**Four-wheel drive robot platform: product brief**

**Who it is for**
- Schools, university labs and small workshops that order from our catalogue. They need a radio-controlled base that drives out of the box and carries their own equipment.
- We are a sheet-metal and machining shop with an electronics bench. We have no moulds or press dies. One person assembles each unit with ordinary metric hand tools.

**Volume**
- 120 a year.

**Performance**
- Payload: 5.4 kg on smooth floors; 2.3 kg in heavy use on carpet and rough concrete.
- Speed: about 1.5 m/s on the level at nominal battery voltage.
- Turns on the spot with full payload on dry floor (friction 0.8), for as long as the user likes.
- Climbs a 20° ramp with full payload.
- Crosses 20 mm door sills, up and down, with full payload.

**Size and mass**
- At most 400 long, 360 wide and 190 mm high, ready to run.
- At most 5.5 kg with battery, without payload.
- At least 45 mm ground clearance.

**Handling**
- People will pick it up by its battery with the payload on. It must stand that.
- Stranded on its belly, it must take 100 N there without damage inside.
- Battery changed by hand, without opening the robot.
- A hand switch outside cuts the drives. They also stop when the radio signal is lost.

**Must fit**
- The customer's 18 V slide-on tool battery, 2 Ah. Body about 120 × 75 × 29 mm. Rail 52 wide and 6.5 high, under a neck 44 wide and 6 high. Two spring contacts 26.6 mm apart, for blades about 0.75 mm thick. Sprung catch 18 wide, dropping 3 mm below the rail, 47 to 53 mm behind its front end.
- A six-channel 2.4 GHz receiver, 22 × 40 × 12 mm, with two antennas that must reach the open.
- Our optional upper deck: four M3 standoffs on 174 × 232 mm.

**Environment**
- Indoors and dry paved ground, 0 to 40 °C. No rain.

## Design

**What the loads come to**

I take 5.0 kg for the base, so the gross weight is 10.4 kg × 9.81 = 102 N, or 25.5 N a wheel when shared evenly. The battery covers the middle and rear of the deck, so a payload set straight on the deck sits about 70 mm ahead of centre. That puts about 35 N on each front wheel.

- Ramp: 102 × sin 20° = 35 N, plus about 5 N of rolling drag.
- Lifting by the battery: about 100 N through its rails, and some 17 N along the sloping slide on its catch.

**Driving and turning**

1. **Four driven wheels, skid steering.** Car-type steering cannot turn on the spot. Two driven wheels with castors can, but with half the weight on them they grip with 0.8 × 48 = 38 N on the ramp, hardly more than the slope's 35 N and the castors' drag. So all four wheels drive, and each side runs as a pair.

2. **Wheelbase 203 mm, track 274 mm.** In a turn on the spot each wheel needs friction × load × radius × wheelbase / diagonal: 0.8 × 25.5 × 0.076 × 203/341 = 0.92 N·m. Using the full 400 mm length would allow a wheelbase of 248 mm, and that needs 1.04 N·m. The short one keeps an endless turn within a 1.0 N·m motor while the wheels are evenly loaded.

3. **152 × 48 mm pneumatic tyres at 2.5 bar.** The belly's screw heads hang 21 mm below the axles. A 125 mm wheel would leave 41 mm of clearance; this one leaves 55 mm. Air also softens the sills.

4. **A gearmotor straight on each wheel.** The alternative is one larger motor a side with chains. It takes the wheel load off the gearbox, but adds sprockets, axle bearings and chain tension to look after. Two direct motors fit tail to tail: each is 89 mm long with its tags, and the walls are 199 mm apart inside.
   - Speed: 190 rpm × π × 0.152 m / 60 = 1.51 m/s.
   - Torque: three 4:1 stages at 0.9 efficiency give 1.0 N·m at 2.1 A and 1.4 N·m at 3 A. Four wheels push with 4 × 1.0 / 0.076 = 53 N.
   - Voltage: 190 rpm is 12,160 rpm at the motor, or 14.6 V of back EMF, which leaves 3.4 V of the 18 V for losses.

5. **The gearbox bearings carry the wheel.** The tyre's middle is 38.5 mm outside the front bearing, and the two bearings are 19 mm apart. The front one takes (38.5 + 19)/19 = 3.0 times the shaft's load. Less the wheel's own 6 N, that is (35 − 6) × 3.0 = 87 N standing. Side friction in a turn adds at most 0.8 × 35 × 76/19 = 112 N. Its static rating is about 910 N. Shocks are the real limit here.

**A tray that opens underneath**

6. **Folded deck with the opening in the belly.** With a lid on top, the dock and payload would have to come off to reach a wire. I fold a 204 × 254 × 41 mm tray from 2.28 mm 5052-H32 aluminium and weld its corners. The length keeps the upper deck's holes on flat metal.

7. **Ledges that let the motors past.** Two return flanges lie between the motors. At the ends a gearbox passes 7.2 mm from the wall, so each end gets a welded strip 6.5 mm wide, with a lug between the motor tails for a screw. Six M4 screws hold a 1.9 mm cover.

**Wheel pieces**

8. **Hub turned from 6061-T6.** It stops on the shaft's end, and an M5 set screw bears on the shaft's flat. The screw's axis is 4 mm clear of the tyre, so a straight driver reaches it beside the wall.

9. **Split rims spun from 1.52 mm DC01 steel.** The halves trap the tyre's beads and come apart to change a tube. Four M6 bolts hold them to the hub.

**Holding the battery**

10. **Printed PETG dock in two halves.** The seam lets the contact block be shut in between them. Two dowels align the rails, and one M4 × 50 screw clamps the halves. The slide is tilted 10°, and the pack comes off to the rear. Grooves and lips flare by 2 mm at the mouth to guide it in. With 50 N a side spread evenly along 4.8 mm thick lips, bending is about 1.1 MPa. It pulls across the print layers, but at a low level.

11. **Two tinned brass blades 0.76 mm thick** enter the pack's contacts. Their leads end in a socket that passes through the deck, so the dock unplugs and comes off with four screws.

**Power, heat and signals**

12. **One full bridge per motor**, limited to 3 A, on a board under the deck. The controller allows 2.1 A continuously and 3 A for 5 s. At 2.1 A and 0.2 Ω a bridge loses 0.9 W, more when hot. A silicone pad takes the heat to a 4.76 mm aluminium plate screwed flat to the deck.

13. **Wiring.** Plus runs through a 15 A fuse and the toggle switch in the deck; four motors draw 8.4 A rated. Supply leads are 16 AWG and motor leads 20 AWG, all inside. The receiver sits behind the front wall, with its antennas through two grommets. No cable crosses a moving joint.

**Making, at 120 a year**

- Tray, end strips, cover, heat sink and blades: laser cut. Only the tray is bent, six times.
- Hubs: turned from both ends, drilled and tapped in a jig, anodised.
- Rims: spun, drilled, powder coated. No press dies.
- Dock halves and contact block: printed. Each half lies on its seam face.
- Driver board: etched, placed and soldered.
- Bought: gearmotors, tyres, battery, receiver, switch, warning label, fuse, connectors, fasteners.

**Assembly**

1. Weld the end strips and corners; pull in the six rivet nuts.
2. Screw the heat sink under the deck first, since the dock will hide two of its screws.
3. Close the dock on its contacts and socket. Fit switch, warning label, fuse, pad and board.
4. Screw the dock down from below, the front two screws through notches in board and sink.
5. Fit the receiver, then swing in the motors, each with four M3 screws. Plug in the harness.
6. Build the wheels, slide them on and tighten the set screws.
7. Fit the cover and battery; test with the wheels raised.

For service, the cover's six screws open the whole tray. A motor can be changed with the electrics in place. All screws and nuts take metric hex keys and spanners.

**Check against the brief**

- Size: met, 355 × 323 × 167 mm of 400 × 360 × 190.
- Mass: not shown. I expect about 5.0 kg of the 5.5, too close for an estimate. Weigh the first one; if it is over, the steel rims must get lighter.
- Clearance: met, 55 mm under the screw heads, 45 asked.
- Speed: met, 1.51 m/s at 18 V. At rated torque it drops as the pack empties.
- Payload 5.4 kg: met on smooth floors, where a turn puts 87 + 112 = 199 N on a front bearing rated 910 N. 2.3 kg in heavy use: to be tested. A turn at friction 1.2 needs 0.97 N·m with the wheels evenly loaded, but rough ground adds shocks on the front bearings.
- Endless turn, full payload: to be tested. It needs 0.92 against 1.0 N·m with the wheels evenly loaded. A payload ahead of the battery loads the front ones more, but the sideways forces at front and rear must balance, so the rear wheels' 16 N each limit the scrub: a side needs at most 2 × 0.8 × 16 × 0.076 × 203/274 = 1.44 N·m, against 2.0 from its two motors. The front motor reaches its limit first, and the test must show that the rear one takes up the rest. The windings also put 4 × 2.1² × 1 Ω = 18 W into the closed tray, so their temperature at 40 °C must be worked out.
- 20° ramp: met driving forwards with the payload low on the deck, 40 N needed against 53 N. Backing up it with the payload ahead of the battery leaves the rear wheels light, and the front pair alone gives only 26 N at rated torque, 37 N for 5 s: to be tested once the rear pair's grip is worked out. If all four give less than 40 N, it needs stronger gearmotors.
- 20 mm sills: to be tested. Going up, a front wheel needs about 1.1 N·m of its 1.4 peak. A drop off 25 mm is estimated to put about 830 N on a front bearing, close to its rating. With no separate axle this stays open: the gearmotor needs a larger front bearing, unless shocks measured here and on rough ground leave more room. Kerbs are out.
- Lifting by the battery: to be tested. The lips see about 1.1 MPa when evenly loaded, but a payload ahead of the battery pulls the nose down, which loads their ends and the catch more. So that 10 kg can't drop on someone's feet, the pockets in the dock's sides end below the grooves and leave 5 mm of wall beside them, where higher pockets would leave 2.1 mm. The lips fill 4.8 of the neck's 6 mm; at 3.6 mm they would see about 2 MPa. Before release the dock must hold twice the weight, payload forward.
- 100 N on the belly: to be tested. The cover rises about 0.8 mm in the middle, where leads are 4 mm clear, but the gearboxes have only 1.0 mm. The rise with the load right under one must be worked out, and may call for a thicker cover.
- Battery change, switch, receiver: met. The pack's button is outside, the toggle carries 20 A against the drives' 12 A, and both antennas reach 25 mm past the wall.
- Battery fit: 0.4 mm of play round the rail, to be tried on the customer's pack.
- Upper deck: met, with holes on 174 × 232 mm, if its standoffs go in before the motors. The holes lie above the gearboxes, so fitting one later means taking a motor out.
- Stop on lost signal: to be tested. The controller first slows the wheels, then shorts the motors through their bridges, so that on the ramp it only creeps back. With the switch off nothing holds it there and the slope's 35 N rolls it away, so a label beside the switch says to hold or chock it first. Whether that is enough, or a brake is needed, is still to be asked of the buyer.
- Environment: dry use only; the tray is not sealed. The temperature range is to be tested.

design.py (build123d, millimetres) builds the pieces and their assembly, and ends with product, the parts list, where each made piece names the folder of its shop programs. Its other words: bodies: what moves as one, the first standing still; joins: how the copies of a body hold; joints: a tree, each at 0 in the pose drawn; after: joints that move first; holds_by: the pair that keeps a setting, or hand, or load; couples: gears, screws, belts and cables; rolls: how it runs on the floor; springs: their two ends; cables: drawn only; order: each copy with the way it comes from, and how far; show: about six seconds of the product at work; comes_out: pulls right out; along: threaded on before the wire is fixed; carries: the load of its use; yearly: how many are made in a year; spec: the ratings, loads, sizes and flows of such a product; drives: what moves each axis; tools: tool points with their payload. Part 1 of 3:

FILE: design.py
"""Four-wheel drive robot platform: a welded aluminium tray, a planetary gearmotor straight on each wheel, a tool battery on the deck.

The front is -y, so the robot's own left side is +x.
"""

import functools
import math

from build123d import *


# Chassis
WIDTH, LENGTH, DEPTH = 204, 254, 41
DECK_Z = 98.5
SHEET = 2.28  # 0.090 inch
BEND_R = SHEET
SEAM_GAP = 0.2  # root gap of the four TIG welded corner seams
RELIEF_D = 2  # bend relief at each corner, which the weld fills
STANDOFF_AT, STANDOFF_D = (87, 116), 3.2  # for the optional upper deck
ANTENNA_X, ANTENNA_Z, ANTENNA_D, ANTENNA_HOLE = 8, 78.5, 2, 3.2
CLIP_SCREW_AT = (-40, -32.5)
FUSE_SCREW_AT = (20, 116)
OUTLET_Y, OUTLET_HOLE = 28, 13  # passes the dock's XT30 socket
SWITCH_AT, SWITCH_HOLE = (-62, 66), 12.2  # in the deck, beside the battery
SWITCH_KEY = (1.6, 0.8)  # width and depth of the key that stops the switch from turning
WARNING_AT, WARNING_SIZE, WARNING_R, WARNING_T = (-70, 44), (48, 20), 2, 0.2  # label on the deck, beside the switch
CLEAR = {2.5: 2.9, 3: 3.4, 4: 4.5, 6: 6.6}  # clearance holes
CEILING_Z = DECK_Z - SHEET
WALL_X, WALL_Y = WIDTH / 2 - SHEET, LENGTH / 2 - SHEET  # inner faces
FLAT_X, FLAT_Y = WALL_X - BEND_R, WALL_Y - BEND_R  # where the bends begin

# Bottom cover
COVER_T, COVER_GAP, COVER_R, COVER_HOLE = 1.9, 0.6, 3, 5.5
LEDGE_Z = 59  # the cover lies flat on the ledges of all four walls, 1 under the gearboxes
LEDGE_L, LEDGE_Y, LEDGE_RELIEF = 24, 78, 2.4  # the side walls are folded in between the motors
END_LEDGE_W, END_LEDGE_PLAY = 6.5, 0.2  # a strip welded inside each end wall, narrow enough for the motors to pass
LUG_Y, LUG_R, LUG_ROOT = 10, 8.5, 2  # its lug between the motors' tails takes a screw
RIVET_X, RIVET_Y, RIVET_HOLE = 12, 66, 6  # for an M4 blind rivet nut
RIVET_HEAD, RIVET_COLLAR, RIVET_L, RIVET_THREAD_L = 7, (8, 1.3), 8, 4.5  # as set, its head flush in a countersink
COVER_Z = LEDGE_Z - COVER_T
LEDGE_BEND_Z = LEDGE_Z + SHEET + BEND_R
NOTCH_Y, NOTCH_Z = WALL_Y - END_LEDGE_W - END_LEDGE_PLAY, LEDGE_Z + SHEET  # the end ledges' seats in the side walls

# Wheels
WHEELBASE = 203
TYRE_D, TYRE_W = 152, 48
AXLE_Z = TYRE_D / 2
SHOULDER_W = 37
GROOVES_AT, GROOVE_W, GROOVE_DEEP, WAVES, WAVE_H = (-14, -4.7, 4.7, 14), 1.9, 2.5, 40, 1.8
SIDEWALL_R = (57, 63)  # radii of the widest line and of the tread's edge
SIDE_FLUTES, SIDE_FLUTE_W, SIDE_FLUTE_DEEP = 80, 2, 0.6
SIDE_RINGS, SIDE_RING_D = (0.25, 0.5), 1.4  # raised rings, by how far up the sidewall they lie
NIBS, NIB_D, NIB_L = 10, 0.8, 2  # left on each shoulder by the mould's vents
BEAD_W, BEAD_H, CARCASS_T = 5, 4, 4
RIM_T = 1.52  # for 2.5 bar in the tyre
SEAT_D, FLANGE_D = 76, 89  # bead seat of a 6 x 2 tyre
RIM_CORNER, RIM_FLARE, SEAT_L, FLARE_ANGLE = 2.5, 2, 14, 75
RIM_BORE = 20
BOLT_CIRCLE, BOLTS, BOLT_L = 54, 4, 18
VALVE_D, VALVE_TILT, VALVE_L = 6, 18, 25
VALVE_HOLE, VALVE_Z, VALVE_BORE = 8.5, 5.9, 2.5  # between the disc and the bead's toe
BEAD_Z = SEAT_L + RIM_FLARE - BEAD_W  # the toe
HUB_D, HUB_L, HUB_FLANGE_D, HUB_FLANGE_T, HUB_FILLET = 24, 31, 66, 4, 2
SPIGOT_D, SPIGOT_L = 19.6, 3
HUB_BORE_L, HUB_PILOT_D, HUB_CHAMFER = 17, 6.5, 0.5
HUB_NOSE = 1.5  # chamfer that clears the motor's screws
SET_SCREW_Z = 4.5  # 4 clear of the tyre, so that a straight driver reaches it beside the wall

# Gearmotor: its front face lies on z = 0, the shaft points to +z
GEARBOX_D, FRONT_L, RING_L, ADAPTER_L = 32, 23, 17, 3
BEARING_D, BEARING_W, INNER_RING_D = 19, 6, 11.5  # size 698, one in each end of the front flange, 19 apart
PILOT_D, PILOT_L = BEARING_D, 2  # the front bearing stands proud of the face and centres it in the wall
MOUNT_CIRCLE, MOUNT_DEEP, TIE_CIRCLE, TIE_HEAD = 26, 6, 28, 1.6
SHAFT_D, SHAFT_L, SHAFT_FLAT, FLAT_L = 8, 22, 7, 18  # the flat runs on past the hub, to line up the set screw by
STAGES, MODULE, SUN, PLANET, RING, BACKLASH = 3, 0.5, 15, 15, 45, 0.06  # 4:1 a stage, 64:1 in all
GEAR_W, PLANET_PIN, CARRIER_D, CARRIER_T, END_PLAY, THRUST_T = 3.5, 3, 21, 1.5, 0.1, 0.4
CAN_D, CAN_L, CAN_T, ROTOR_D, ROTOR_SHAFT, STACK_L, SLOTS = 31, 42, 1.2, 21, 3, 23, 5
CAP_T, COMMUTATOR_D, COMMUTATOR_L, TAG_X, TAG_L = 3, 7, 6, 9, 4
VOLTS, RPM, RATED_AMPS, PEAK_AMPS = 18, 190, 2.1, 3  # wound for the pack, with 1 ohm; the driver's bridges set the peak
MOTOR_K, MOTOR_DRAG, STAGE_EFFICIENCY = 0.0115, 0.0026, 0.9  # N m an ampere, and N m lost in brushes and iron
STAGE_Z = [-FRONT_L - RING_L + THRUST_T + END_PLAY + k * (GEAR_W + CARRIER_T + 2 * END_PLAY) for k in range(STAGES)]  # rear faces of the planets
ORBIT = MODULE * (RING - PLANET) / 2
STAGE_RATIO = 1 + RING / SUN
CAN_Z = -FRONT_L - RING_L - ADAPTER_L
TAIL_Z = CAN_Z - CAN_L
STACK_Z = CAN_Z - 6 - STACK_L
HUB_Z = SHAFT_L - HUB_BORE_L  # the hub stops on the shaft's end
WHEEL_Z = HUB_Z + HUB_L + RIM_T

# Battery slide: y runs up the slope, z = 0 is 4 above the rails
SLOPE, SLIDE_Z = 10, 26
LIP_TOP = 1.2  # the dock's top, 0.8 under the pack's shell: it makes the lips 4.8 thick
NECK_W, RAIL_W, RAIL_TOP, RAIL_BOTTOM, SLIDE_PLAY = 44, 52, -4, -10.5, 0.4
TONGUE_Y, RAIL_NOSE = (-8, 53), 1
FUNNEL_Y, FUNNEL = (40, 50), 2  # grooves and lips flare toward the mouth
RAMP_Y, RAMP_ANGLE = 47.5, 20  # the floor falls away behind the catch's recess
CATCH_W, CATCH_Y, CATCH_H, CATCH_PLAY, LATCH_LIFT = 18, (39, 45), 3, 0.6, 3.5
BLADE_T, BLADE_X, BLADE_Z, BLADE_TIP = 0.76, 13.3, (-8.5, -2.5), 6
TAIL_Z_SPAN, TAIL_TIP, TAIL_HOLE, ROOT_Y = (-17.5, -13.5), -3, 1.6, (-18, -13)  # the contact's solder tail and root
BLOCK_W, BLOCK_Y, BLOCK_Z, TENON_W, TENON_L, TENON_Z = 27.6, (-22, -8.6), (-19, -1), 34, 3, (-16, -6)
PRINT_PLAY = 0.2

# Dock: z = 0 on the deck. An outline is half width, front, rear, front radius, rear radius
FOOT, FOOT_T, FOOT_R = (41, -36, 66, 24, 18), 4.5, 2.5
WALL_LOW, WALL_HIGH, WALL_H = (35, -31.5, 62, 19, 12), (30, -26.5, 50, 16, 4), 38
DOCK_H = 35.6  # blunts the tips of the lips
POCKET_X, POCKET_Y, POCKET_H = 28.5, (7, 27), 12  # they end 4 below the grooves, whose walls carry the robot when it is lifted by its battery
FLUTES_Y, FLUTE_W, FLUTE_DEEP = (-12, -7, -2, 34, 40, 46), 2, 0.8
BANDS_Z, BAND_L, BAND_H, BAND_DEEP = (8.5, 13.5), 36, 4, 1
COVE_R, FOOT_BEVEL, SEAM_V = 2.4, 2.5, 0.5  # blend of wall and foot, bevel of the foot at the pockets, groove along the seam
DUCT_W, DUCT_END, DUCT_TOP = 32, 36, -12.7  # the leads' way from the contacts to the socket
OUTLET_DEEP, OUTLET_FLOOR, OUTLET_LEDGE = 5, 7, 0.7  # seat of the XT30 socket in the duct's floor
CROSS_AT, CROSS_BOSS, CROSS_SEAT, CROSS_L = (14.5, 5.5), 9, 22, 50
DOWELS_AT, DOWEL_D, DOWEL_L = ((-25, 6), (52, 9)), 3, 12
DOCK_SCREW_X, DOCK_SCREWS_Y = 25, (-18, 46)
INSERT_KNURL, INSERT_L, INSERT_HOLE, INSERT_DEEP = 6.3, 8.1, 5.6, 9.6  # M4 heat-set insert

# Battery, in the slide's frame. A row is height, half width, front, rear, corner radius
PACK_ROWS = [(2, 31.5, -26, 68, 9), (5, 35, -31, 75, 11), (9.5, 36.5, -35.5, 79, 12), (15, 37.5, -38.5, 81, 12),
             (21.5, 37.5, -38, 80, 12), (26, 36.5, -34, 77.5, 11), (29, 34.5, -27, 74.5, 10), (30.5, 32, -20, 71, 9)]
PACK_SEAM = [(-45, 18.5), (-30, 18.5), (-22, 13), (58, 13), (70, 16), (85, 16)]
GAUGE_W, GAUGE_Z, BROW = 31, (12.7, 24.7), (2.2, 2.5)  # the brow slopes back over the gauge
BUMPER_X, BUMPERS_Y, BUMPER_Z, BUMPER_T = 21, ((-45, -22), (52, 85)), (19, 28), 0.7
LABEL_W, LABEL_Y = 58, (-17, 35)
SIDE_LABEL_Y, SIDE_LABEL_Z, PACK_RELIEF = (-19, 45), (14.5, 24), 0.5
NOSE_RIBS, NOSE_RIB_PITCH, NOSE_RIB_W, NOSE_RIB_Y = 11, 4.5, 1.5, (-32, -21)
GRIP_W, GRIP_Y = 46, (43, 56)
SCALLOPS, SCALLOP_PITCH, SCALLOP_W, SCALLOP_Y = 6, 8, 4, 64
LOBE_W, LOBE_Y = 56, (63, 72)
LATCH_W, LATCH_Y, LATCH_Z = 25, (36, 61), -9
BUTTON_W, BUTTON_Y, BUTTON_Z = 20, (55, 64), (-7.5, -4.5)  # sunk 3 into a thumb well, so that a hand under the pack bears on the shell
CELL_D, CELL_L, CELLS, CELL_PITCH, CELL_Y, CELL_Z = 18.4, 65, 5, 18.7, 20, 16.5  # size 18650
PACK_BOARD_Z, PACK_BOARD_T, LINK_W, LINK_T = 4, 1.2, 7, 0.2
SPRING_D, SPRING_WIRE, SPRING_COILS = 6, 0.5, 7
LATCH_T = 2
LEAF_GRIP = 0.3  # by which a blade springs each leaf of the pack's contacts open
PACK_SCREWS, PACK_SCREW_Z, PACK_SCREW_L = ((0, -31), (-22, 72.5), (22, 72.5)), 10.5, 12
HOLDER_Z = PACK_BOARD_Z + PACK_BOARD_T
SPRING_Y, SPRING_L = 50, HOLDER_Z - LATCH_Z - LATCH_T

# Motor driver: z = 0 under the deck, +z hangs down
DRIVER_Y = -19.6
DRIVER_FEET = (38.1, 50.8)
BOARD_W, BOARD_L, BOARD_T, BOARD_R, BOARD_HOLES, BOARD_HOLE = 60, 76, 1.6, 2, (52, 68), 3.2
SINK_W, SINK_L, SINK_T, SINK_R = 64, 80, 4.76, 4
POST_D, POST_H = 4.2, 8  # M3 self-clinching standoff
PAD_W, PAD_L, PAD_Y, PAD_R, PAD_T = 47, 9, 12, 2, 4  # squeezed by a fifth
HEAD_HOLE = 9  # lets the dock's front screws through sink and board
CHANNEL_X, MOTOR_SOCKETS_Y, VH_PITCH, VH_PIN, VH_H, VH_MATED = 13.5, (21.5, 32.5), 3.96, 1.14, 9.4, 16.5  # JST VH
XT_BODY, XT_PITCH, XT_H, XT_MATED = (5.2, 10.2), 5, 10.7, 18  # XT30
SUPPLY_AT, XT_MOUTH, XT_PEGS, XT_PEG_HOLE = (17, -22.5), 13.1, (10, 5.5), 1  # the angled XT30PW, whose mouth is at the board's edge
RADIO_Y, XH_PITCH, XH_H, XH_MATED = -33, 2.5, 7, 9.8  # JST XH
VH_HOLE, XT_HOLE, XH_HOLE, LEG_L = 1.7, 1.9, 0.95, 3.2  # the sockets' solder legs

# Other electrics, hung under the deck
RECEIVER, RECEIVER_Y, TAPE_T, SERVO_PLUG, SERVO_Y = (22, 40, 12), -86, 1, (7.8, 2.5, 14), (14, 11)
SWITCH_CASE, SWITCH_BUSH, SWITCH_PIVOT, SWITCH_THROW, SWITCH_TABS = (29, 17.5, 20), 12, 7.8, 26, (-9.5, 0)
HOLDER, HOLDER_OFFSET, HOLDER_FOOT_T, HOLDER_TABS_Z = (12, 26, 16), (17, -23), 2, (5, 13)  # the fuse pulls straight out between the motors' tails
FUSE_BLADE = 0.65
FASTON, RECEPTACLE, SLEEVE_L, FLAG_REACH = (6.3, 0.8, 8), (8, 4, 18), 10, 10  # 6.3 mm quick-connects, straight and angled
CLIP_D, CLIP_T, CLIP_W, CLIP_REACH = 5, 1.2, 10, 10.5
SADDLE_AT, SADDLE_FOOT, SADDLE_L, SADDLE_WALL = (22, 68), (13, 13, 1.5), 4, 1.2  # holds each motor's leads at the height of its axis
POWER_WIRE, MOTOR_WIRE, SERVO_WIRE = 2.4, 1.8, 1.3  # 16 AWG, 20 AWG, flat three-core
CONTACT_GRIP = 0.04  # by which a plug's contacts are sprung open
BOARD_Z = POST_H + BOARD_T  # the face that carries the parts
SADDLE_H = CEILING_Z - AXLE_Z

# Standard fasteners by thread: head diameter (or across flats), head height, key
BUTTON_HEAD = {3: (5.7, 1.65, 2), 4: (7.6, 2.2, 2.5)}  # ISO 7380
CAP_HEAD = {4: (7, 4, 3)}  # ISO 4762
NUT = {3: (5.5, 2.4, 4), 4: (7, 3.2, 5), 6: (10, 5.2, 7)}  # across flats, height, height with a nylon insert
WASHER = {4: (9, 4.3, 0.8), 6: (12, 6.4, 1.6)}  # ISO 7089
LOCK_WASHER = (5.6, 3.1, 1)  # DIN 7980 M3
SET_SCREW_D, SET_SCREW_L = 5, 8  # ISO 4026
SINK_HEAD = 5.6  # ISO 10642 M2.5

WHEEL_TURNS = (135, 79, 35, 255)

CORNERS = [(1, -1), (-1, -1), (-1, 1), (1, 1)]  # front left, front right, rear right, rear left
UP = (Align.CENTER, Align.CENTER, Align.MIN)
DOWN = (Align.CENTER, Align.CENTER, Align.MAX)
SLIDE = Location((0, 0, SLIDE_Z), (SLOPE, 0, 0))


def polar(r, angle):
    return r * math.cos(math.radians(angle)), r * math.sin(math.radians(angle))


def block(width, y, z, x=0):
    """A box of that width about x, from y[0] to y[1] and from z[0] to z[1]."""
    return Solid.make_box(width, y[1] - y[0], z[1] - z[0], Plane(origin=(x - width / 2, y[0], z[0])))


def grown(span, by):
    return span[0] - by, span[1] + by


def sleeve(outer, inner, z0, z1):
    with BuildPart() as part:
        with BuildSketch(Plane.XY.offset(z0)):
            Circle(outer / 2)
            Circle(inner / 2, mode=Mode.SUBTRACT)
        extrude(amount=z1 - z0)
    return part.part


# ---------------------------------------------------------------- Chassis

def deck_holes():
    """x, y and diameter of the plain holes in the deck."""
    return [*((sx * STANDOFF_AT[0], sy * STANDOFF_AT[1], STANDOFF_D) for sx in (-1, 1) for sy in (-1, 1)),
            *((sx * DOCK_SCREW_X, y, CLEAR[4]) for sx in (-1, 1) for y in DOCK_SCREWS_Y),
            (*CLIP_SCREW_AT, CLEAR[4]), (*FUSE_SCREW_AT, CLEAR[3]), (0, OUTLET_Y, OUTLET_HOLE)]


def motor_holes():
    """y, height and diameter of the holes in each side wall: the gearbox's pilot and its four M3 on a circle of 26."""
    pattern = [(0, 0, PILOT_D + 0.3), *((*polar(MOUNT_CIRCLE / 2, 45 + 90 * k), CLEAR[3]) for k in range(4))]
    return [(sy * WHEELBASE / 2 + u, AXLE_Z + v, d) for sy in (-1, 1) for u, v, d in pattern]


def driver_feet():
    return [(sx * DRIVER_FEET[0] / 2, DRIVER_Y + sy * DRIVER_FEET[1] / 2) for sx in (-1, 1) for sy in (-1, 1)]


def switch_hole():
    with BuildSketch() as hole:
        with Locations(SWITCH_AT):
            Circle(SWITCH_HOLE / 2)
            with Locations((0, SWITCH_HOLE / 2)):
                Rectangle(SWITCH_KEY[0], 2 * SWITCH_KEY[1], mode=Mode.SUBTRACT)
    return hole.sketch


def channel(width):
    """Section of the deck with two walls turned down."""
    with BuildSketch() as section:
        for wide, top, radius, mode in ((width, 0, BEND_R + SHEET, Mode.ADD), (width - 2 * SHEET, -SHEET, BEND_R, Mode.SUBTRACT)):
            with Locations((0, top - DEPTH)):
                RectangleRounded(wide, 2 * DEPTH, radius, mode=mode)
        with Locations((0, -2 * DEPTH)):
            Rectangle(2 * width, 2 * DEPTH, mode=Mode.SUBTRACT)
    return section.sketch


def ledges():
    """Section of the two return flanges, with their bends."""
    with BuildSketch() as section:
        for wide, low, radius, mode in ((WIDTH, 0, BEND_R + SHEET, Mode.ADD), (2 * WALL_X, SHEET, BEND_R, Mode.SUBTRACT)):
            with Locations((0, LEDGE_Z - DECK_Z + low + DEPTH / 2)):
                RectangleRounded(wide, DEPTH, radius, mode=mode)
        with Locations((0, LEDGE_BEND_Z - DECK_Z + DEPTH)):
            Rectangle(2 * WIDTH, 2 * DEPTH, mode=Mode.SUBTRACT)
        Rectangle(2 * (WALL_X - LEDGE_L), 2 * DEPTH, mode=Mode.SUBTRACT)
    return section.sketch


def side_nuts():
    return [(sx * (WALL_X - RIVET_X), sy * RIVET_Y) for sx, sy in CORNERS]


def cover_screws():
    return [*side_nuts(), *((0, sy * (WALL_Y - LUG_Y)) for sy in (-1, 1))]


def corner_round():
    """Angle round an end wall's bend and half width there: it follows the side wall's bend."""
    return [(a, FLAT_X + polar(BEND_R + SHEET, a)[1]) for a in (0, 30, 60, 90)]


def make_chassis():
    """z = 0 is the top of the deck."""
    wall = (-DEPTH, -BEND_R - SHEET)
    with BuildPart() as chassis:
        extrude(Plane.XZ * channel(WIDTH), amount=FLAT_Y, both=True)
        with BuildPart():  # the end walls lap over the side walls; the welded corners are dressed round by hand, and drawn square
            extrude(Plane.YZ * channel(LENGTH), amount=WIDTH / 2, both=True)
            with BuildSketch():
                with Locations((-WIDTH / 2, 0), (WIDTH / 2, 0)):
                    Rectangle(WIDTH - 2 * FLAT_X, 2 * FLAT_Y)
            extrude(amount=-DEPTH, mode=Mode.SUBTRACT)
            for sx, sy in CORNERS:
                loft([Face(Wire.make_polygon([(sx * x, sy * (FLAT_Y + polar(r, 90 - a)[0]), wall[1] + polar(r, 90 - a)[1]) for x, r in ((edge, 1), (WIDTH, 1), (WIDTH, 7), (edge, 7))]))
                      for a, edge in corner_round()], ruled=True, mode=Mode.SUBTRACT)
        for side in (-1, 1):
            add(block(SHEET, grown((-WALL_Y, WALL_Y), -SEAM_GAP), wall, side * (WALL_X + SHEET / 2)))
        with BuildSketch(Plane.YZ):  # room for the return flanges, with a relief at each end
            with Locations((0, LEDGE_BEND_Z - DECK_Z)):
                Rectangle(2 * LEDGE_Y, DEPTH, align=(Align.CENTER, Align.MAX))
                with GridLocations(2 * LEDGE_Y + LEDGE_RELIEF, 0, 2, 1), Locations((0, LEDGE_RELIEF - DEPTH / 2)):
                    SlotOverall(DEPTH, LEDGE_RELIEF, rotation=90)
            with Locations((0, NOTCH_Z - DECK_Z)), GridLocations(WALL_Y + NOTCH_Y, 0, 2, 1):  # seats for the end ledges
                Rectangle(WALL_Y - NOTCH_Y, DEPTH, align=(Align.CENTER, Align.MAX))
        extrude(amount=WIDTH, both=True, mode=Mode.SUBTRACT)
        extrude(Plane.XZ * ledges(), amount=LEDGE_Y, both=True)
        with Locations(*(Location((x, y, LEDGE_Z - DECK_Z), (180, 0, 0)) for x, y in side_nuts())):
            CounterSinkHole(RIVET_HOLE / 2, RIVET_HEAD / 2, 2 * SHEET, 90)
        with GridLocations(2 * FLAT_X, 2 * FLAT_Y, 2, 2):
            Cylinder(RELIEF_D / 2, 2 * (SHEET + BEND_R), mode=Mode.SUBTRACT)
        for x, y, d in deck_holes():
            with Locations((x, y)):
                Hole(d / 2, 2 * SHEET)
        with Locations(*driver_feet()):
            CounterSinkHole(CLEAR[2.5] / 2, SINK_HEAD / 2, 2 * SHEET, 90)  # for ISO 10642 M2.5
        with BuildSketch(Plane.YZ):
            for y, z, d in motor_holes():
                with Locations((y, z - DECK_Z)):
                    Circle(d / 2)
        extrude(amount=WIDTH, both=True, mode=Mode.SUBTRACT)
        with BuildSketch(Plane.XZ):
            with Locations((-ANTENNA_X, ANTENNA_Z - DECK_Z), (ANTENNA_X, ANTENNA_Z - DECK_Z)):
                Circle(ANTENNA_HOLE / 2)
        extrude(amount=LENGTH, mode=Mode.SUBTRACT)
        with BuildSketch():
            add(switch_hole())
        extrude(amount=-SHEET, mode=Mode.SUBTRACT)
    return chassis.part


def end_ledge_outline():
    """y = 0 lies against the end wall."""
    with BuildSketch() as outline:
        Rectangle(WIDTH, END_LEDGE_W, align=(Align.CENTER, Align.MIN))
        Rectangle(2 * LUG_R, LUG_Y, align=(Align.CENTER, Align.MIN))
        with Locations((0, LUG_Y)):
            Circle(LUG_R)
        fillet(outline.vertices().sort_by_distance((0, END_LEDGE_W))[:2], LUG_ROOT)
        with Locations((0, LUG_Y)):
            Circle(RIVET_HOLE / 2, mode=Mode.SUBTRACT)
    return outline.sketch


def make_end_ledge():
    """Its ends seat in the side walls' notches, which set its height for welding. The cover lies on z = 0."""
    with BuildPart() as ledge:
        extrude(end_ledge_outline(), amount=SHEET)
        with Locations(Location((0, LUG_Y, 0), (180, 0, 0))):
            CounterSinkHole(RIVET_HOLE / 2, RIVET_HEAD / 2, 2 * SHEET, 90)
    return ledge.part


def make_bottom_cover():
    """100 N on the belly lifts it by under 1 in the middle, where the leads are 4 clear, and by 0.2 under the motors."""
    with BuildPart() as cover:
        with BuildSketch():
            RectangleRounded(2 * (WALL_X - COVER_GAP), 2 * (WALL_Y - COVER_GAP), COVER_R)
            with Locations(*cover_screws()):
                Circle(COVER_HOLE / 2, mode=Mode.SUBTRACT)
        extrude(amount=COVER_T)
    return cover.part


# ---------------------------------------------------------------- Wheel: z = 0 is the tyre's middle

def rim_line(depth):
    """Radius and height along a rim half, at that depth under the face that the tyre touches: disc, corner (3 points), flare (3 points), edge."""
    corner, flare = RIM_CORNER + RIM_T, RIM_FLARE
    on_corner = [Vector(SEAT_D / 2 - corner, corner) + polar(corner - depth, a) for a in (-90, -45, 0)]
    on_flare = [Vector(SEAT_D / 2 + flare, SEAT_L) + polar(flare + depth, 180 - a) for a in (0, FLARE_ANGLE / 2, FLARE_ANGLE)]
    lip = (FLANGE_D / 2 - SEAT_D / 2 - flare + polar(flare, FLARE_ANGLE)[0]) / math.sin(math.radians(FLARE_ANGLE))
    return [Vector(RIM_BORE / 2, depth), *on_corner, *on_flare, on_flare[-1] + polar(lip, 90 - FLARE_ANGLE)]


def rim_half(valve):
    with BuildPart() as rim:
        with BuildSketch(Plane.XZ):
            with BuildLine():
                for p in (rim_line(0), rim_line(RIM_T)):
                    Line(p[0], p[1])
                    ThreePointArc(*p[1:4])
                    Line(p[3], p[4])
                    ThreePointArc(*p[4:7])
                    Line(p[6], p[7])
                for end in (0, -1):
                    Line(rim_line(0)[end], rim_line(RIM_T)[end])
            make_face()
        revolve(axis=Axis.Z)
        with PolarLocations(BOLT_CIRCLE / 2, BOLTS, 45):
            Hole(CLEAR[6] / 2, 2 * RIM_T)
        if valve:
            with Locations(Location((SEAT_D / 2, 0, VALVE_Z), (0, 90, 0))):
                Cylinder(VALVE_HOLE / 2, 6, mode=Mode.SUBTRACT)
    return rim.part


def make_inner_rim():
    return rim_half(valve=False)


def make_outer_rim():
    return rim_half(valve=True)


def crown(z):
    """The tread's radius at z: it is crowned about the wheel's centre."""
    return math.sqrt((TYRE_D / 2) ** 2 - z ** 2)


def tyre_room():
    """Section of the room inside the tyre, which the tube fills. It begins at the toes of the two beads."""
    seat, half = SEAT_D / 2, TYRE_W / 2 - CARCASS_T
    bead = [(seat, BEAD_Z), (seat + BEAD_H, BEAD_Z)]
    with BuildSketch() as room:
        with BuildLine():
            Polyline((seat, 0), *bead)
            Spline(bead[1], (seat + 10, half - 4.5), (SIDEWALL_R[0], half), (seat + 28, half - 4), (TYRE_D / 2 - 6, 0), tangents=((1, 0.2), (0, -1)))
            mirror(about=Plane.XZ)
        make_face()
    return room.sketch


def make_tyre():
    rim, half, shoulder = rim_line(0), TYRE_W / 2, (crown(SHOULDER_W / 2), SHOULDER_W / 2)
    guard = [rim[7], rim[7] + (1, 0), rim[7] + (1.5, 2), rim[7] + (3, 3)]  # the rib that guards the rim's edge
    buttress = [Vector(SIDEWALL_R[1], half - 1.3), Vector(SIDEWALL_R[1] + 1, half - 0.8), Vector(shoulder[0] - 1.5, shoulder[1] + 2)]
    pitch = math.pi * TYRE_D / WAVES
    with BuildPart() as tyre:
        with BuildSketch(Plane.XZ):
            with BuildLine():
                Line((SEAT_D / 2, 0), rim[4])
                ThreePointArc(*rim[4:7])
                Polyline(rim[6], *guard)
                sidewall = ThreePointArc(guard[-1], (SIDEWALL_R[0], half - 0.4), buttress[0])
                Polyline(*buttress, shoulder)
                mirror(about=Plane.XZ)
                ThreePointArc(shoulder, (TYRE_D / 2, 0), (shoulder[0], -shoulder[1]))
            make_face()
            with Locations(*((p.X, side * (p.Y - SIDE_RING_D / 6)) for p in (sidewall @ t for t in SIDE_RINGS) for side in (-1, 1))):
                Circle(SIDE_RING_D / 2)
            add(tyre_room(), mode=Mode.SUBTRACT)
        revolve(axis=Axis.Z)
        with BuildSketch(mode=Mode.PRIVATE) as wave:
            line = [(-pitch / 2, -WAVE_H / 2), (0, WAVE_H / 2), (pitch / 2, -WAVE_H / 2)]
            Polygon(*((u, v - GROOVE_W / 2) for u, v in line), *((u, v + GROOVE_W / 2) for u, v in line[::-1]), align=None)
        grooves = [extrude(Plane.YZ.offset(crown(z) - GROOVE_DEEP) * Pos(0, z) * wave.sketch, amount=2 * GROOVE_DEEP, mode=Mode.PRIVATE) for z in GROOVES_AT]
        start, end = buttress[1] + (0.5, 0), buttress[2] + (0.5, 0)
        with BuildSketch(mode=Mode.PRIVATE) as flute:  # runs out at the shoulder
            Polygon(start + (0, -SIDE_FLUTE_DEEP - 0.2), end + (0, -0.1), end + (0, 2), start + (0, 2), align=None)
            mirror(about=Plane.XZ)
        flutes = extrude(Plane.XZ * flute.sketch, amount=SIDE_FLUTE_W / 2, both=True, mode=Mode.PRIVATE).solids()
        with Locations(*(Location((crown(side * (shoulder[1] - 1.2)), 0, side * (shoulder[1] - 1.2)), (0, 90 - 60 * side, 0)) for side in (-1, 1))):
            nibs = Cylinder(NIB_D / 2, 2 * NIB_L, mode=Mode.PRIVATE).solids()
    tread = tyre.part.cut(*(Rot(0, 0, 360 * k / count) * cut for count, cuts in ((WAVES, grooves), (SIDE_FLUTES, flutes)) for k in range(count) for cut in cuts))
    return tread.fuse(*(Rot(0, 0, 360 * k / NIBS + 180 / SIDE_FLUTES) * nib for k in range(NIBS) for nib in nibs))


def make_inner_tube():
    """The valve's rubber foot lines the rim's hole."""
    with BuildPart() as tube:
        with BuildSketch(Plane.XZ):
            add(tyre_room())
            with Locations((SEAT_D / 2 + 17.5, 0)):
                Ellipse(12.5, TYRE_W / 2 - CARCASS_T - 3.5, mode=Mode.SUBTRACT)
        revolve(axis=Axis.Z)
        with BuildSketch(Plane.YZ.offset(SEAT_D / 2 + 1)):
            with Locations((0, VALVE_Z)):
                Circle(VALVE_HOLE / 2 - 0.1)
        extrude(amount=-RIM_T - 1.5)
        for d, depth in ((VALVE_D, 4), (VALVE_BORE, 10)):
            with BuildSketch(valve_plane().offset(-depth)):
                Circle(d / 2)
            extrude(amount=VALVE_L, mode=Mode.SUBTRACT)
    return tube.part


def valve_plane():
    way = polar(1, 180 - VALVE_TILT)
    return Plane(origin=(SEAT_D / 2 - RIM_T / 2, 0, VALVE_Z), z_dir=(way[0], 0, way[1]))


def make_valve():
    """Car valve with its thread 8V1, slanted toward the open side of the wheel."""
    with BuildPart() as valve:
        with BuildSketch(valve_plane().offset(-4)):
            Circle(VALVE_D / 2)
        extrude(amount=VALVE_L + 4)
        with BuildSketch(valve_plane().offset(VALVE_L - 9)):
            Circle(7.7 / 2)
        extrude(amount=9)
        with BuildSketch(valve_plane().offset(VALVE_L)):
            Circle(2.5)
            Circle(0.8, mode=Mode.SUBTRACT)
        extrude(amount=-4, mode=Mode.SUBTRACT)
        with BuildSketch(valve_plane().offset(-4)):  # the air's way, up to the core
            Circle(VALVE_BORE / 2)
        extrude(amount=VALVE_L - 4, mode=Mode.SUBTRACT)
    return valve.part


def make_axle_hub():
    """z = 0 is the end toward the chassis. The bore is 8 H7 for the motor's shaft."""
    c, back, top = HUB_CHAMFER, HUB_L - HUB_FLANGE_T, HUB_L + SPIGOT_L
    bore, boss, flange, spigot, pilot = SHAFT_D / 2, HUB_D / 2, HUB_FLANGE_D / 2, SPIGOT_D / 2, HUB_PILOT_D / 2
    with BuildPart() as hub:
        with BuildSketch(Plane.XZ) as section:
            Polygon((bore + c, 0), (boss - HUB_NOSE, 0), (boss, HUB_NOSE), (boss, back), (flange - c, back), (flange, back + c), (flange, HUB_L - c), (flange - c, HUB_L),
                    (spigot, HUB_L), (spigot, top - c), (spigot - c, top), (pilot, top), (pilot, HUB_BORE_L), (bore, HUB_BORE_L), (bore, c), align=None)
            fillet(section.vertices().sort_by_distance((boss, back))[0], HUB_FILLET)
        revolve(axis=Axis.Z)
        with Locations((0, 0, HUB_L)), PolarLocations(BOLT_CIRCLE / 2, BOLTS, 45):
            Hole(CLEAR[6] / 2, HUB_FLANGE_T)
        with BuildSketch(Plane(origin=(0, 0, SET_SCREW_Z), z_dir=(1, 0, 0))):
            Circle(SET_SCREW_D / 2)
        extrude(amount=HUB_D, mode=Mode.SUBTRACT)
    return hub.part


# ---------------------------------------------------------------- Dock

def dock_outline(half, front, rear, front_r, rear_r):
    with BuildSketch() as outline:
        with Locations((0, (front + rear) / 2)):
            Rectangle(2 * half, rear - front)
        fillet(outline.vertices().group_by(Axis.Y)[0], front_r)
        fillet(outline.vertices().group_by(Axis.Y)[-1], rear_r)
    return outline.sketch


def lead_in():
    """What is cut from the dock's mouth, in the slide's frame: grooves and lips flare up to a blunt end, and the floor falls away."""
    (start, end), (floor, roof) = FUNNEL_Y, grown((RAIL_BOTTOM, RAIL_TOP), SLIDE_PLAY)
    ramp = [(y, floor - (y - RAMP_Y) * math.tan(math.radians(RAMP_ANGLE))) for y in (RAMP_Y, end, end + 20)]
    with BuildPart() as cut:
        for half, top in ((RAIL_W / 2 + SLIDE_PLAY, roof), (NECK_W / 2 + SLIDE_PLAY, LIP_TOP + 1)):
            with BuildPart():
                with BuildSketch(Plane.YZ):
                    Polygon((start, floor), *ramp[:2], (end, top + FUNNEL), (start, top), align=None)
                extrude(amount=RAIL_W, both=True)
                with BuildSketch():
                    Polygon((-half, start), (half, start), (half + FUNNEL, end), (-half - FUNNEL, end), align=None)
                extrude(amount=RAIL_W, both=True, mode=Mode.INTERSECT)
        with BuildSketch(Plane.YZ):
            Polygon(*ramp[1:], (end + 20, LIP_TOP + 1), (end, LIP_TOP + 1), align=None)
        extrude(amount=RAIL_W, both=True)
    return cut.part


@functools.cache
def dock():
    """Both halves as one."""
    play, far = SLIDE_PLAY, 90
    lean = math.degrees(math.atan((WALL_LOW[0] - WALL_HIGH[0]) / WALL_H))
    with BuildPart() as body:
        extrude(dock_outline(*FOOT), amount=FOOT_T)
        fillet(body.edges().group_by(Axis.Z)[-1], FOOT_R)
        loft([dock_outline(*WALL_LOW), Pos(0, 0, WALL_H) * dock_outline(*WALL_HIGH)], ruled=True)
        fillet(body.faces().filter_by(Plane.XY).sort_by(Axis.Z)[1].inner_wires()[0].edges(), COVE_R)
        for side in (-1, 1):
            add(block(30, POCKET_Y, (0, POCKET_H), side * (POCKET_X + 15)), mode=Mode.SUBTRACT)
            with BuildSketch(Plane.YZ.offset(side * WALL_LOW[0])):
                low, high, reach = FOOT_T - FOOT_BEVEL, FOOT_T + COVE_R, FOOT_BEVEL + COVE_R
                Polygon((POCKET_Y[0], low), (POCKET_Y[1], low), (POCKET_Y[1] + reach, high), (POCKET_Y[0] - reach, high), align=None)
            extrude(amount=side * 10, mode=Mode.SUBTRACT)
            with Locations(*(Location((side * WALL_LOW[0], y, 0), (0, -side * lean, 0)) for y in FLUTES_Y)):
                add(block(2 * FLUTE_DEEP, (-FLUTE_W / 2, FLUTE_W / 2), (FOOT_T + COVE_R, WALL_H)), mode=Mode.SUBTRACT)
        with Locations(Location((0, WALL_LOW[1], 0), (-math.degrees(math.atan((WALL_HIGH[1] - WALL_LOW[1]) / WALL_H)), 0, 0))):  # on the front wall
            with BuildSketch(Plane.YZ, mode=Mode.PRIVATE) as scoops:
                with Locations(*((0, z) for z in BANDS_Z)):
                    Polygon((-1, 0), (0, 0), (BAND_DEEP, BAND_H - 1), (0, BAND_H), (-1, BAND_H), align=None)
            add(extrude(scoops.sketch, amount=BAND_L / 2, both=True, mode=Mode.PRIVATE), mode=Mode.SUBTRACT)
            with Locations((0, 0, FOOT_T)):
                Box(SEAM_V * math.sqrt(2), SEAM_V * math.sqrt(2), WALL_H, rotation=(0, 0, 45), align=UP, mode=Mode.SUBTRACT)
        with BuildPart(mode=Mode.SUBTRACT):
            with Locations(SLIDE):
                add(block(DUCT_W, (BLOCK_Y[1], DUCT_END + 10), (-50, DUCT_TOP)))
            add(block(2 * far, (DUCT_END, far), (-far, far)), mode=Mode.SUBTRACT)
            add(block(2 * far, (CROSS_AT[0], far), (-far, OUTLET_FLOOR)), mode=Mode.SUBTRACT)
            with Locations(Location((0, *CROSS_AT), (0, 90, 0))):
                Box(2 * CROSS_AT[1] + 4, CROSS_BOSS, far, mode=Mode.SUBTRACT, align=(Align.MIN, Align.CENTER, Align.CENTER))
                Cylinder(CROSS_BOSS / 2, far, mode=Mode.SUBTRACT)
        with Locations(SLIDE):
            add(block(2 * far, (-far, far), (LIP_TOP, far)), mode=Mode.SUBTRACT)
            add(block(NECK_W + 2 * play, (TONGUE_Y[0], far), (RAIL_TOP, LIP_TOP)), mode=Mode.SUBTRACT)
            add(block(RAIL_W + 2 * play, (TONGUE_Y[0], far), grown((RAIL_BOTTOM, RAIL_TOP), play)), mode=Mode.SUBTRACT)
            add(block(CATCH_W + 2, (CATCH_Y[0] - 1, CATCH_Y[1] + CATCH_PLAY), (RAIL_BOTTOM - CATCH_H - CATCH_PLAY, RAIL_BOTTOM)), mode=Mode.SUBTRACT)
            add(block(BLOCK_W + 2 * PRINT_PLAY, (BLOCK_Y[0] - PRINT_PLAY, TONGUE_Y[0]), (BLOCK_Z[0] - PRINT_PLAY, LIP_TOP)), mode=Mode.SUBTRACT)
            add(block(TENON_W + 2 * PRINT_PLAY, grown((BLOCK_Y[0], BLOCK_Y[0] + TENON_L), PRINT_PLAY), grown(TENON_Z, PRINT_PLAY)), mode=Mode.SUBTRACT)
            add(lead_in(), mode=Mode.SUBTRACT)
        add(block(2 * far, (-far, far), (DOCK_H, far)), mode=Mode.SUBTRACT)
        for inset, depth in ((-PRINT_PLAY / 2, OUTLET_DEEP), (OUTLET_LEDGE, OUTLET_FLOOR)):  # the socket's seat, keyed by its outline, and the leads' window
            extrude(Pos(0, OUTLET_Y) * Rot(0, 0, 90) * xt30_outline(inset), amount=depth, mode=Mode.SUBTRACT)
        with Locations(*((side * DOCK_SCREW_X, y) for side in (-1, 1) for y in DOCK_SCREWS_Y)):
            Cylinder(INSERT_HOLE / 2, INSERT_DEEP, align=UP, mode=Mode.SUBTRACT)
        with Locations(Location((0, *CROSS_AT), (0, 90, 0))):
            Cylinder(CLEAR[4] / 2, far, mode=Mode.SUBTRACT)
    return body.part


def dock_half(side):
    """The left half holds the cross screw's head, the right half its nut. Two dowels, shut in between them, line up the rails."""
    with BuildPart() as half:
        add(dock())
        split(bisect_by=Plane.YZ, keep=Keep.TOP if side > 0 else Keep.BOTTOM)
        with BuildSketch(Plane.YZ):
            with Locations(*DOWELS_AT):
                Circle((DOWEL_D + PRINT_PLAY) / 2)
        extrude(amount=side * (DOWEL_L / 2 + PRINT_PLAY), mode=Mode.SUBTRACT)
        with BuildSketch(Plane.YZ.offset(side * CROSS_SEAT)):
            with Locations(CROSS_AT):
                if side > 0:
                    Circle(3.8)
                else:
                    RegularPolygon(3.65, 6, major_radius=False)
        extrude(amount=side * (POCKET_X - CROSS_SEAT), mode=Mode.SUBTRACT)
    return half.part


def make_dock_left():
    return dock_half(1)


def make_dock_right():
    return dock_half(-1)


def contact_outline():
    """A U in the slide's y and z: blade above, with a lead-in at its tip, solder tail below."""
    (low, high), (tail_low, tail_high) = BLADE_Z, TAIL_Z_SPAN
    return [(ROOT_Y[0], tail_low), (TAIL_TIP, tail_low), (TAIL_TIP, tail_high), (ROOT_Y[1], tail_high), (ROOT_Y[1], low),
            (BLADE_TIP - 2, low), (BLADE_TIP, low + 1.5), (BLADE_TIP, high - 1.5), (BLADE_TIP - 2, high), (ROOT_Y[0], high)]


def tail_hole():
    return TAIL_TIP - 2, sum(TAIL_Z_SPAN) / 2


def make_dock_contact():
    with BuildPart() as contact:
        with BuildSketch():
            Polygon(*contact_outline(), align=None)
            with Locations(tail_hole()):
                Circle(TAIL_HOLE / 2, mode=Mode.SUBTRACT)
        extrude(amount=BLADE_T)
    return contact.part


def make_contact_block():
    """In the slide's frame. A contact is bonded into each side, hooked round the land between blade and tail."""
    with BuildPart() as holder:
        add(block(BLOCK_W, BLOCK_Y, BLOCK_Z))
        add(block(TENON_W, (BLOCK_Y[0], BLOCK_Y[0] + TENON_L), TENON_Z))
        for side in (-1, 1):
            with BuildSketch(Plane.YZ.offset(side * (BLADE_X - BLADE_T / 2))):
                Polygon(*contact_outline(), align=None)
                offset(amount=0.1, kind=Kind.INTERSECTION)
            extrude(amount=side * 2, mode=Mode.SUBTRACT)
    return holder.part


# ---------------------------------------------------------------- Battery (bought), in the slide's frame

def cells_y():
    return [CELL_Y + (k - (CELLS - 1) / 2) * CELL_PITCH for k in range(CELLS)]


def pack_screws():
    return [(x, y, PACK_SCREW_Z) for x, y in PACK_SCREWS]


def pack_body(inset):
    with BuildPart() as body:
        for z, half, front, rear, radius in PACK_ROWS:
            with BuildSketch(Plane.XY.offset(z - inset)):
                with Locations((0, (front + rear) / 2)):
                    RectangleRounded(2 * (half - inset), rear - front - 2 * inset, radius - inset)
        loft()
    return body.part


@functools.cache
def pack_case():
    """Both shells as one."""
    top, first, last = PACK_ROWS[-1][0], cells_y()[0], cells_y()[-1]
    with BuildPart() as relief:  # a sunk panel in each side, and the ribs across the nose
        add(block(100, SIDE_LABEL_Y, SIDE_LABEL_Z))
        with GridLocations(NOSE_RIB_PITCH, 0, NOSE_RIBS, 1):
            add(block(NOSE_RIB_W, NOSE_RIB_Y, (GAUGE_Z[1], top + 1)))
        add(pack_body(PACK_RELIEF), mode=Mode.SUBTRACT)
    with BuildPart() as bumpers:  # one round each corner
        for side, span in ((side, span) for side in (-1, 1) for span in BUMPERS_Y):
            add(block(30, span, BUMPER_Z, side * (BUMPER_X + 15)))
        add(pack_body(-BUMPER_T), mode=Mode.INTERSECT)
    with BuildPart() as case:
        add(pack_body(0))
        add(relief.part, mode=Mode.SUBTRACT)
        add(bumpers.part)
        with BuildSketch(Plane.YZ):  # charge gauge: three lamps and a button
            face, (low, high) = PACK_ROWS[3][2] - 0.3, GAUGE_Z
            Polygon((face, low), (-30, low), (-30, high), (face + BROW[1], high), (face, high - BROW[0]), align=None)
        extrude(amount=GAUGE_W / 2, both=True)
        with Locations(*((x, PACK_ROWS[3][2], GAUGE_Z[0] + 5) for x in (-11, -6, -1))):
            Box(3.5, 1.6, 2, mode=Mode.SUBTRACT)
        add(block(9, (PACK_ROWS[3][2] - 0.9, -35), (GAUGE_Z[0] + 2, GAUGE_Z[0] + 9), 9))
        add(block(LABEL_W, LABEL_Y, (top - 0.4, top + 1)), mode=Mode.SUBTRACT)
        add(block(GRIP_W, GRIP_Y, (top - 2, top + 1)), mode=Mode.SUBTRACT)
        with GridLocations(SCALLOP_PITCH, 0, SCALLOPS, 1):
            add(block(SCALLOP_W, (SCALLOP_Y, 90), (top - 2, top + 1)), mode=Mode.SUBTRACT)
        with BuildSketch(Plane.YZ):  # room for the cells
            with Locations((CELL_Y, CELL_Z)):
                SlotCenterToCenter(last - first, CELL_D + 0.4)
            with Locations((CELL_Y, (HOLDER_Z + CELL_Z) / 2)):
                Rectangle(last - first + LINK_W + 1, CELL_Z - HOLDER_Z)
        extrude(amount=CELL_L / 2 + 2 * LINK_T, both=True, mode=Mode.SUBTRACT)
    return case.part


def pack_parting():
    """All that lies on the slide's side of the seam between the shells."""
    with BuildPart() as below:
        with BuildSketch(Plane.YZ):
            Polygon((PACK_SEAM[0][0], -20), (PACK_SEAM[-1][0], -20), *PACK_SEAM[::-1], align=None)
        extrude(amount=50, both=True)
        add(block(GAUGE_W, (PACK_SEAM[0][0], -29), (GAUGE_Z[0], 40)), mode=Mode.SUBTRACT)
    return below.part


def make_pack_base():
    with BuildPart() as base:
        add(pack_case())
        add(pack_parting(), mode=Mode.SUBTRACT)
        with Locations(*pack_screws()):
            Cylinder(0.85, PACK_SCREW_L + 1, align=UP, mode=Mode.SUBTRACT)
    return base.part


def make_pack_top():
    face = PACK_ROWS[0][0]
    with BuildPart() as top:
        add(pack_case())
        add(pack_parting(), mode=Mode.INTERSECT)
        add(block(NECK_W, TONGUE_Y, (RAIL_TOP, face + 1)))
        with BuildPart() as rails:
            add(block(RAIL_W, TONGUE_Y, (RAIL_BOTTOM, RAIL_TOP)))
            nose = rails.faces().sort_by(Axis.Y)[0].edges()
            chamfer(nose.sort_by(Axis.Z)[:-1], RAIL_NOSE)
        with BuildSketch(Plane.YZ):
            Polygon((TONGUE_Y[1], RAIL_BOTTOM), (LOBE_Y[0], RAIL_BOTTOM), (LOBE_Y[1] - 2, face + 2.5), (TONGUE_Y[1], face + 2.5), align=None)
        extrude(amount=LOBE_W / 2, both=True)
        with Locations(*pack_screws()):
            Hole(1.2, PACK_SCREW_L)
            Cylinder(2.1, PACK_SCREW_Z, align=DOWN, mode=Mode.SUBTRACT)
        add(block(59, grown((cells_y()[0], cells_y()[-1]), 4), (PACK_BOARD_Z, HOLDER_Z)), mode=Mode.SUBTRACT)
        add(block(LATCH_W + 0.4, grown(LATCH_Y, 0.2), (LATCH_Z, HOLDER_Z)), mode=Mode.SUBTRACT)
        add(block(CATCH_W + 0.4, grown(CATCH_Y, 0.2), (RAIL_BOTTOM, LATCH_Z)), mode=Mode.SUBTRACT)
        add(block(BUTTON_W + 0.4, (BUTTON_Y[0], LOBE_Y[1]), (RAIL_BOTTOM, BUTTON_Z[1] + LATCH_LIFT + 0.2)), mode=Mode.SUBTRACT)  # thumb well, open to the rear
        for side in (-1, 1):
            add(block(6, (TONGUE_Y[0] + 1.5, BLADE_TIP + 4), (LATCH_Z, HOLDER_Z), side * BLADE_X), mode=Mode.SUBTRACT)
            add(block(2, (TONGUE_Y[0], 0), grown(BLADE_Z, 0.5), side * BLADE_X), mode=Mode.SUBTRACT)
    return top.part


def make_pack_latch():
    """Catch and button in one. The catch's ramp rides over the dock's rear edge."""
    tip = RAIL_BOTTOM - CATCH_H
    with BuildPart() as latch:
        add(block(LATCH_W, LATCH_Y, (LATCH_Z, HOLDER_Z - LATCH_LIFT)))
        add(block(LATCH_W - 4, grown((LATCH_Y[0], BUTTON_Y[0]), -1.5), (LATCH_Z + LATCH_T, HOLDER_Z)), mode=Mode.SUBTRACT)
        with BuildSketch(Plane.YZ):
            Polygon((CATCH_Y[0], LATCH_Z), (CATCH_Y[0], RAIL_BOTTOM), (CATCH_Y[1] - 1, tip), (CATCH_Y[1], tip), (CATCH_Y[1], LATCH_Z), align=None)
        extrude(amount=CATCH_W / 2, both=True)
        add(block(BUTTON_W, BUTTON_Y, (LATCH_Z, BUTTON_Z[0])), mode=Mode.SUBTRACT)
        add(block(BUTTON_W, BUTTON_Y, BUTTON_Z))
        with Locations((0, SPRING_Y, LATCH_Z + LATCH_T)):
            Cylinder(SPRING_D / 2 - SPRING_WIRE - 0.15, 4, align=UP)
    return latch.part


def make_pack_screw():
    with BuildPart() as screw:
        Cylinder(1.9, 1.6, align=UP)
        add(shank(2.2, PACK_SCREW_L))
        add(key_socket(1.5, 1.6, 1), mode=Mode.SUBTRACT)
    return screw.part


def make_latch_spring():
    """17 long when free: it presses with 2.6 N as fitted, and with 4.5 N when the button is down. Its ends are ground."""
    with BuildPart() as spring:
        with BuildLine() as path:
            Helix(SPRING_L / SPRING_COILS, SPRING_L, (SPRING_D - SPRING_WIRE) / 2)
        with BuildSketch(Plane(origin=path.line @ 0, z_dir=path.line % 0)):
            Circle(SPRING_WIRE / 2)
        sweep(is_frenet=True)
        Box(2 * SPRING_D, 2 * SPRING_D, SPRING_L, align=UP, mode=Mode.INTERSECT)
    return spring.part

def make_pack_clip():
    """Two spring leaves that pinch a blade."""
    mouth, back, pinch = TONGUE_Y[0] + 2, BLADE_TIP + 3, BLADE_T / 2 - LEAF_GRIP
    leaf = [(1.6, mouth), (pinch, mouth + 3), (pinch, mouth + 5), (1.8, back - 4), (1.8, back)]
    with BuildPart() as clip:
        with BuildSketch(Plane.XY.offset(BLADE_Z[0] + 0.5)):
            Polygon(*((x + 0.4, y) for x, y in leaf), *leaf[::-1], align=None)
            mirror(about=Plane.YZ)
        extrude(amount=BLADE_Z[1] - BLADE_Z[0] - 1)
        add(block(4.4, (back, back + 0.4), (BLADE_Z[0] + 0.5, PACK_BOARD_Z)))
    return clip.part


def make_pack_board():
    with BuildPart() as board:
        add(block(58, grown((cells_y()[0], cells_y()[-1]), 3.5), (PACK_BOARD_Z, HOLDER_Z)))
        add(block(LATCH_W + 2, (LATCH_Y[0] - 1, 80), (0, 10)), mode=Mode.SUBTRACT)
    return board.part


def make_cell_holder():
    with BuildPart() as holder:
        add(block(48, grown((cells_y()[0], cells_y()[-1]), 3.5), (HOLDER_Z, CELL_Z - 4)))
        with Locations(*(Location((0, y, CELL_Z), (0, 90, 0)) for y in cells_y())):
            Cylinder(CELL_D / 2, CELL_L, mode=Mode.SUBTRACT)
    return holder.part


def make_cell():
    with BuildPart() as cell:
        with Locations((0, 0, -CELL_L / 2)):
            Cylinder(CELL_D / 2, CELL_L - 1.2, align=UP)
            chamfer(cell.edges().filter_by(GeomType.CIRCLE), 0.4)
            Cylinder(3.3, CELL_L, align=UP)
    return cell.part


def make_cell_link():
    with BuildPart() as link:
        Box(LINK_T, CELL_PITCH + LINK_W, LINK_W)
    return link.part


def make_end_link():
    """From an end cell down to the pack's board."""
    with BuildPart() as link:
        add(block(LINK_T, (-LINK_W / 2, LINK_W / 2), (HOLDER_Z, CELL_Z + LINK_W / 2), CELL_L / 2 + LINK_T / 2))
        add(block(7, (-LINK_W / 2, LINK_W / 2), (HOLDER_Z, HOLDER_Z + LINK_T), CELL_L / 2 - 3.5))
    return link.part


# ---------------------------------------------------------------- Gearmotor (bought)

def gear(teeth, root, tip, thin=BACKLASH):
    """Involute teeth at 20 degrees, the first along +x. For the ring it is the shape of the gaps."""
    pitch, angle = MODULE * teeth / 2, math.radians(20)
    base = pitch * math.cos(angle)
    involute = lambda r: math.tan(a := math.acos(min(base / r, 1))) - a
    half = lambda r: math.degrees((MODULE * math.pi / 2 - thin) / (2 * pitch) + involute(pitch) - involute(r))
    radii = (root, (max(root, base) + tip) / 2, tip)
    flanks = [(r, -half(r)) for r in radii] + [(r, half(r)) for r in radii[::-1]]
    return Face(Wire.make_polygon([polar(r, a + 360 * k / teeth) for k in range(teeth) for r, a in flanks]))


def sun_gear():
    return gear(SUN, MODULE * (SUN / 2 - 1.25), MODULE * (SUN / 2 + 1))


def make_gearbox_front():
    """It is long, so that the two bearings which carry the wheel stand far apart."""
    with BuildPart() as front:
        Cylinder(GEARBOX_D / 2, FRONT_L, align=DOWN)
        chamfer(front.edges().filter_by(GeomType.CIRCLE), 0.3)
        Hole(BEARING_D / 2 - 1)
        with Locations((0, 0, PILOT_L - BEARING_W), (0, 0, -FRONT_L)):
            Cylinder(BEARING_D / 2, BEARING_W, align=UP, mode=Mode.SUBTRACT)
        with PolarLocations(MOUNT_CIRCLE / 2, 4, 45):
            Cylinder(1.5, MOUNT_DEEP, align=DOWN, mode=Mode.SUBTRACT)
        with Locations((0, 0, -FRONT_L)), PolarLocations(TIE_CIRCLE / 2, 4):
            Cylinder(1, 5, align=UP, mode=Mode.SUBTRACT)
    return front.part


def make_bearing_outer_ring():
    with BuildPart() as ring:
        add(sleeve(BEARING_D, INNER_RING_D + 0.2, 0, BEARING_W))
        chamfer(ring.edges().filter_by(GeomType.CIRCLE).sort_by(SortBy.RADIUS)[-2:], 0.3)
    return ring.part


def make_bearing_inner_ring():
    return sleeve(INNER_RING_D, SHAFT_D, 0, BEARING_W)


def make_retaining_ring():
    with BuildPart() as ring:
        add(sleeve(10.5, SHAFT_D - 0.4, PILOT_L, PILOT_L + 0.8))
        add(block(1.5, (0, 10), (0, 10)), mode=Mode.SUBTRACT)
    return ring.part


def make_ring_gear():
    with BuildPart() as ring:
        with BuildSketch(Plane.XY.offset(-FRONT_L)):
            Circle(GEARBOX_D / 2)
            add(gear(RING, MODULE * (RING / 2 - 0.7), MODULE * (RING / 2 + 1.25), thin=-BACKLASH), mode=Mode.SUBTRACT)
            with PolarLocations(TIE_CIRCLE / 2, 4):
                Circle(1.1, mode=Mode.SUBTRACT)
        extrude(amount=-RING_L)
    return ring.part


def make_planet_gear():
    with BuildPart() as planet:
        with BuildSketch():
            add(gear(PLANET, MODULE * (PLANET / 2 - 1.25), MODULE * (PLANET / 2 + 1)))
            Circle(PLANET_PIN / 2 + 0.03, mode=Mode.SUBTRACT)
        extrude(amount=GEAR_W)
    return planet.part


def carrier(stage, top):
    """A plate up to that height, with three pins for the stage's planets."""
    under = STAGE_Z[stage] + GEAR_W + END_PLAY
    with BuildPart() as plate:
        with Locations((0, 0, under)):
            Cylinder(CARRIER_D / 2, top - under, align=UP)
            with PolarLocations(ORBIT, 3):
                Cylinder(PLANET_PIN / 2, GEAR_W, align=DOWN)
    return plate.part


def make_sun_carrier(stage):
    """The first or second carrier, which bears the next stage's sun."""
    top = STAGE_Z[stage + 1] - END_PLAY
    with BuildPart() as plate:
        add(carrier(stage, top))
        extrude(Plane.XY.offset(top) * sun_gear(), amount=GEAR_W + END_PLAY)
    return plate.part


def make_output_shaft():
    with BuildPart() as shaft:
        add(carrier(STAGES - 1, -FRONT_L - 0.4))
        with Locations((0, 0, -FRONT_L)):
            Cylinder(5, 0.4, align=DOWN)
            Cylinder(SHAFT_D / 2, FRONT_L + SHAFT_L, align=UP)
        chamfer(shaft.edges().group_by(Axis.Z)[-1], 0.4)
        add(sleeve(SHAFT_D + 1, SHAFT_D - 0.4, PILOT_L, PILOT_L + 0.85), mode=Mode.SUBTRACT)
        add(block(SHAFT_D, (-SHAFT_D, SHAFT_D), (SHAFT_L - FLAT_L, SHAFT_L), SHAFT_FLAT), mode=Mode.SUBTRACT)
    return shaft.part


def make_sun_pinion():
    with BuildPart() as pinion:
        with BuildSketch(Plane.XY.offset(STAGE_Z[0])):
            add(sun_gear())
            Circle(ROTOR_SHAFT / 2, mode=Mode.SUBTRACT)
        extrude(amount=GEAR_W)
    return pinion.part


def make_thrust_washer():
    return sleeve(CARRIER_D, 8, -FRONT_L - RING_L, STAGE_Z[0] - END_PLAY)


def make_adapter_plate():
    with BuildPart() as plate:
        with Locations((0, 0, CAN_Z)):
            Cylinder(GEARBOX_D / 2, ADAPTER_L, align=UP)
            chamfer(plate.edges().filter_by(GeomType.CIRCLE), 0.3)
            Hole(5)
            with PolarLocations(TIE_CIRCLE / 2, 4):
                Hole(1.1)
                Cylinder(1.65, TIE_HEAD, align=UP, mode=Mode.SUBTRACT)
    return plate.part


def make_tie_screw():
    with BuildPart() as screw:
        Cylinder(1.55, TIE_HEAD, align=DOWN)
        Cylinder(1, RING_L + ADAPTER_L + 2, align=UP)
    return screw.part


def make_motor_can():
    """Its front boss holds a sintered bush."""
    with BuildPart() as can:
        with Locations((0, 0, CAN_Z)):
            Cylinder(CAN_D / 2, CAN_L, align=DOWN)
            fillet(can.edges().group_by(Axis.Z)[-1], 0.8)
            Cylinder(5, 3, align=UP)
        with Locations((0, 0, TAIL_Z)):
            Cylinder(CAN_D / 2 - CAN_T, CAN_L - CAN_T, align=UP, mode=Mode.SUBTRACT)
        Hole(ROTOR_SHAFT / 2 + 0.02, -TAIL_Z)
    return can.part


def make_motor_magnet():
    with BuildPart() as magnet:
        with BuildSketch(Plane.XZ):
            with Locations((ROTOR_D / 2 + 0.4, STACK_Z - 1)):
                Rectangle((CAN_D - ROTOR_D) / 2 - CAN_T - 0.4, STACK_L + 2, align=(Align.MIN, Align.MIN))
        revolve(axis=Axis.Z, revolution_arc=130)
    return magnet.part


def make_armature():
    """Shaft and laminated stack."""
    with BuildPart() as armature:
        with BuildSketch(Plane.XY.offset(STACK_Z)):
            Circle(ROTOR_D / 2)
            Circle(ROTOR_D / 2 - 1.5, mode=Mode.SUBTRACT)
            with PolarLocations(ROTOR_D / 2, SLOTS, 180 / SLOTS):
                Rectangle(5, 1.8, mode=Mode.SUBTRACT)
            with PolarLocations(ROTOR_D / 4, SLOTS):
                Rectangle(ROTOR_D / 2 - 2, 2.6)
            Circle(3.5)
        extrude(amount=STACK_L)
        with Locations((0, 0, TAIL_Z - 1.5)):
            Cylinder(ROTOR_SHAFT / 2, STAGE_Z[0] + GEAR_W - TAIL_Z + 1.5, align=UP)
        add(sleeve(6, 1, STACK_Z + STACK_L, CAN_Z - CAN_T - END_PLAY))
    return armature.part
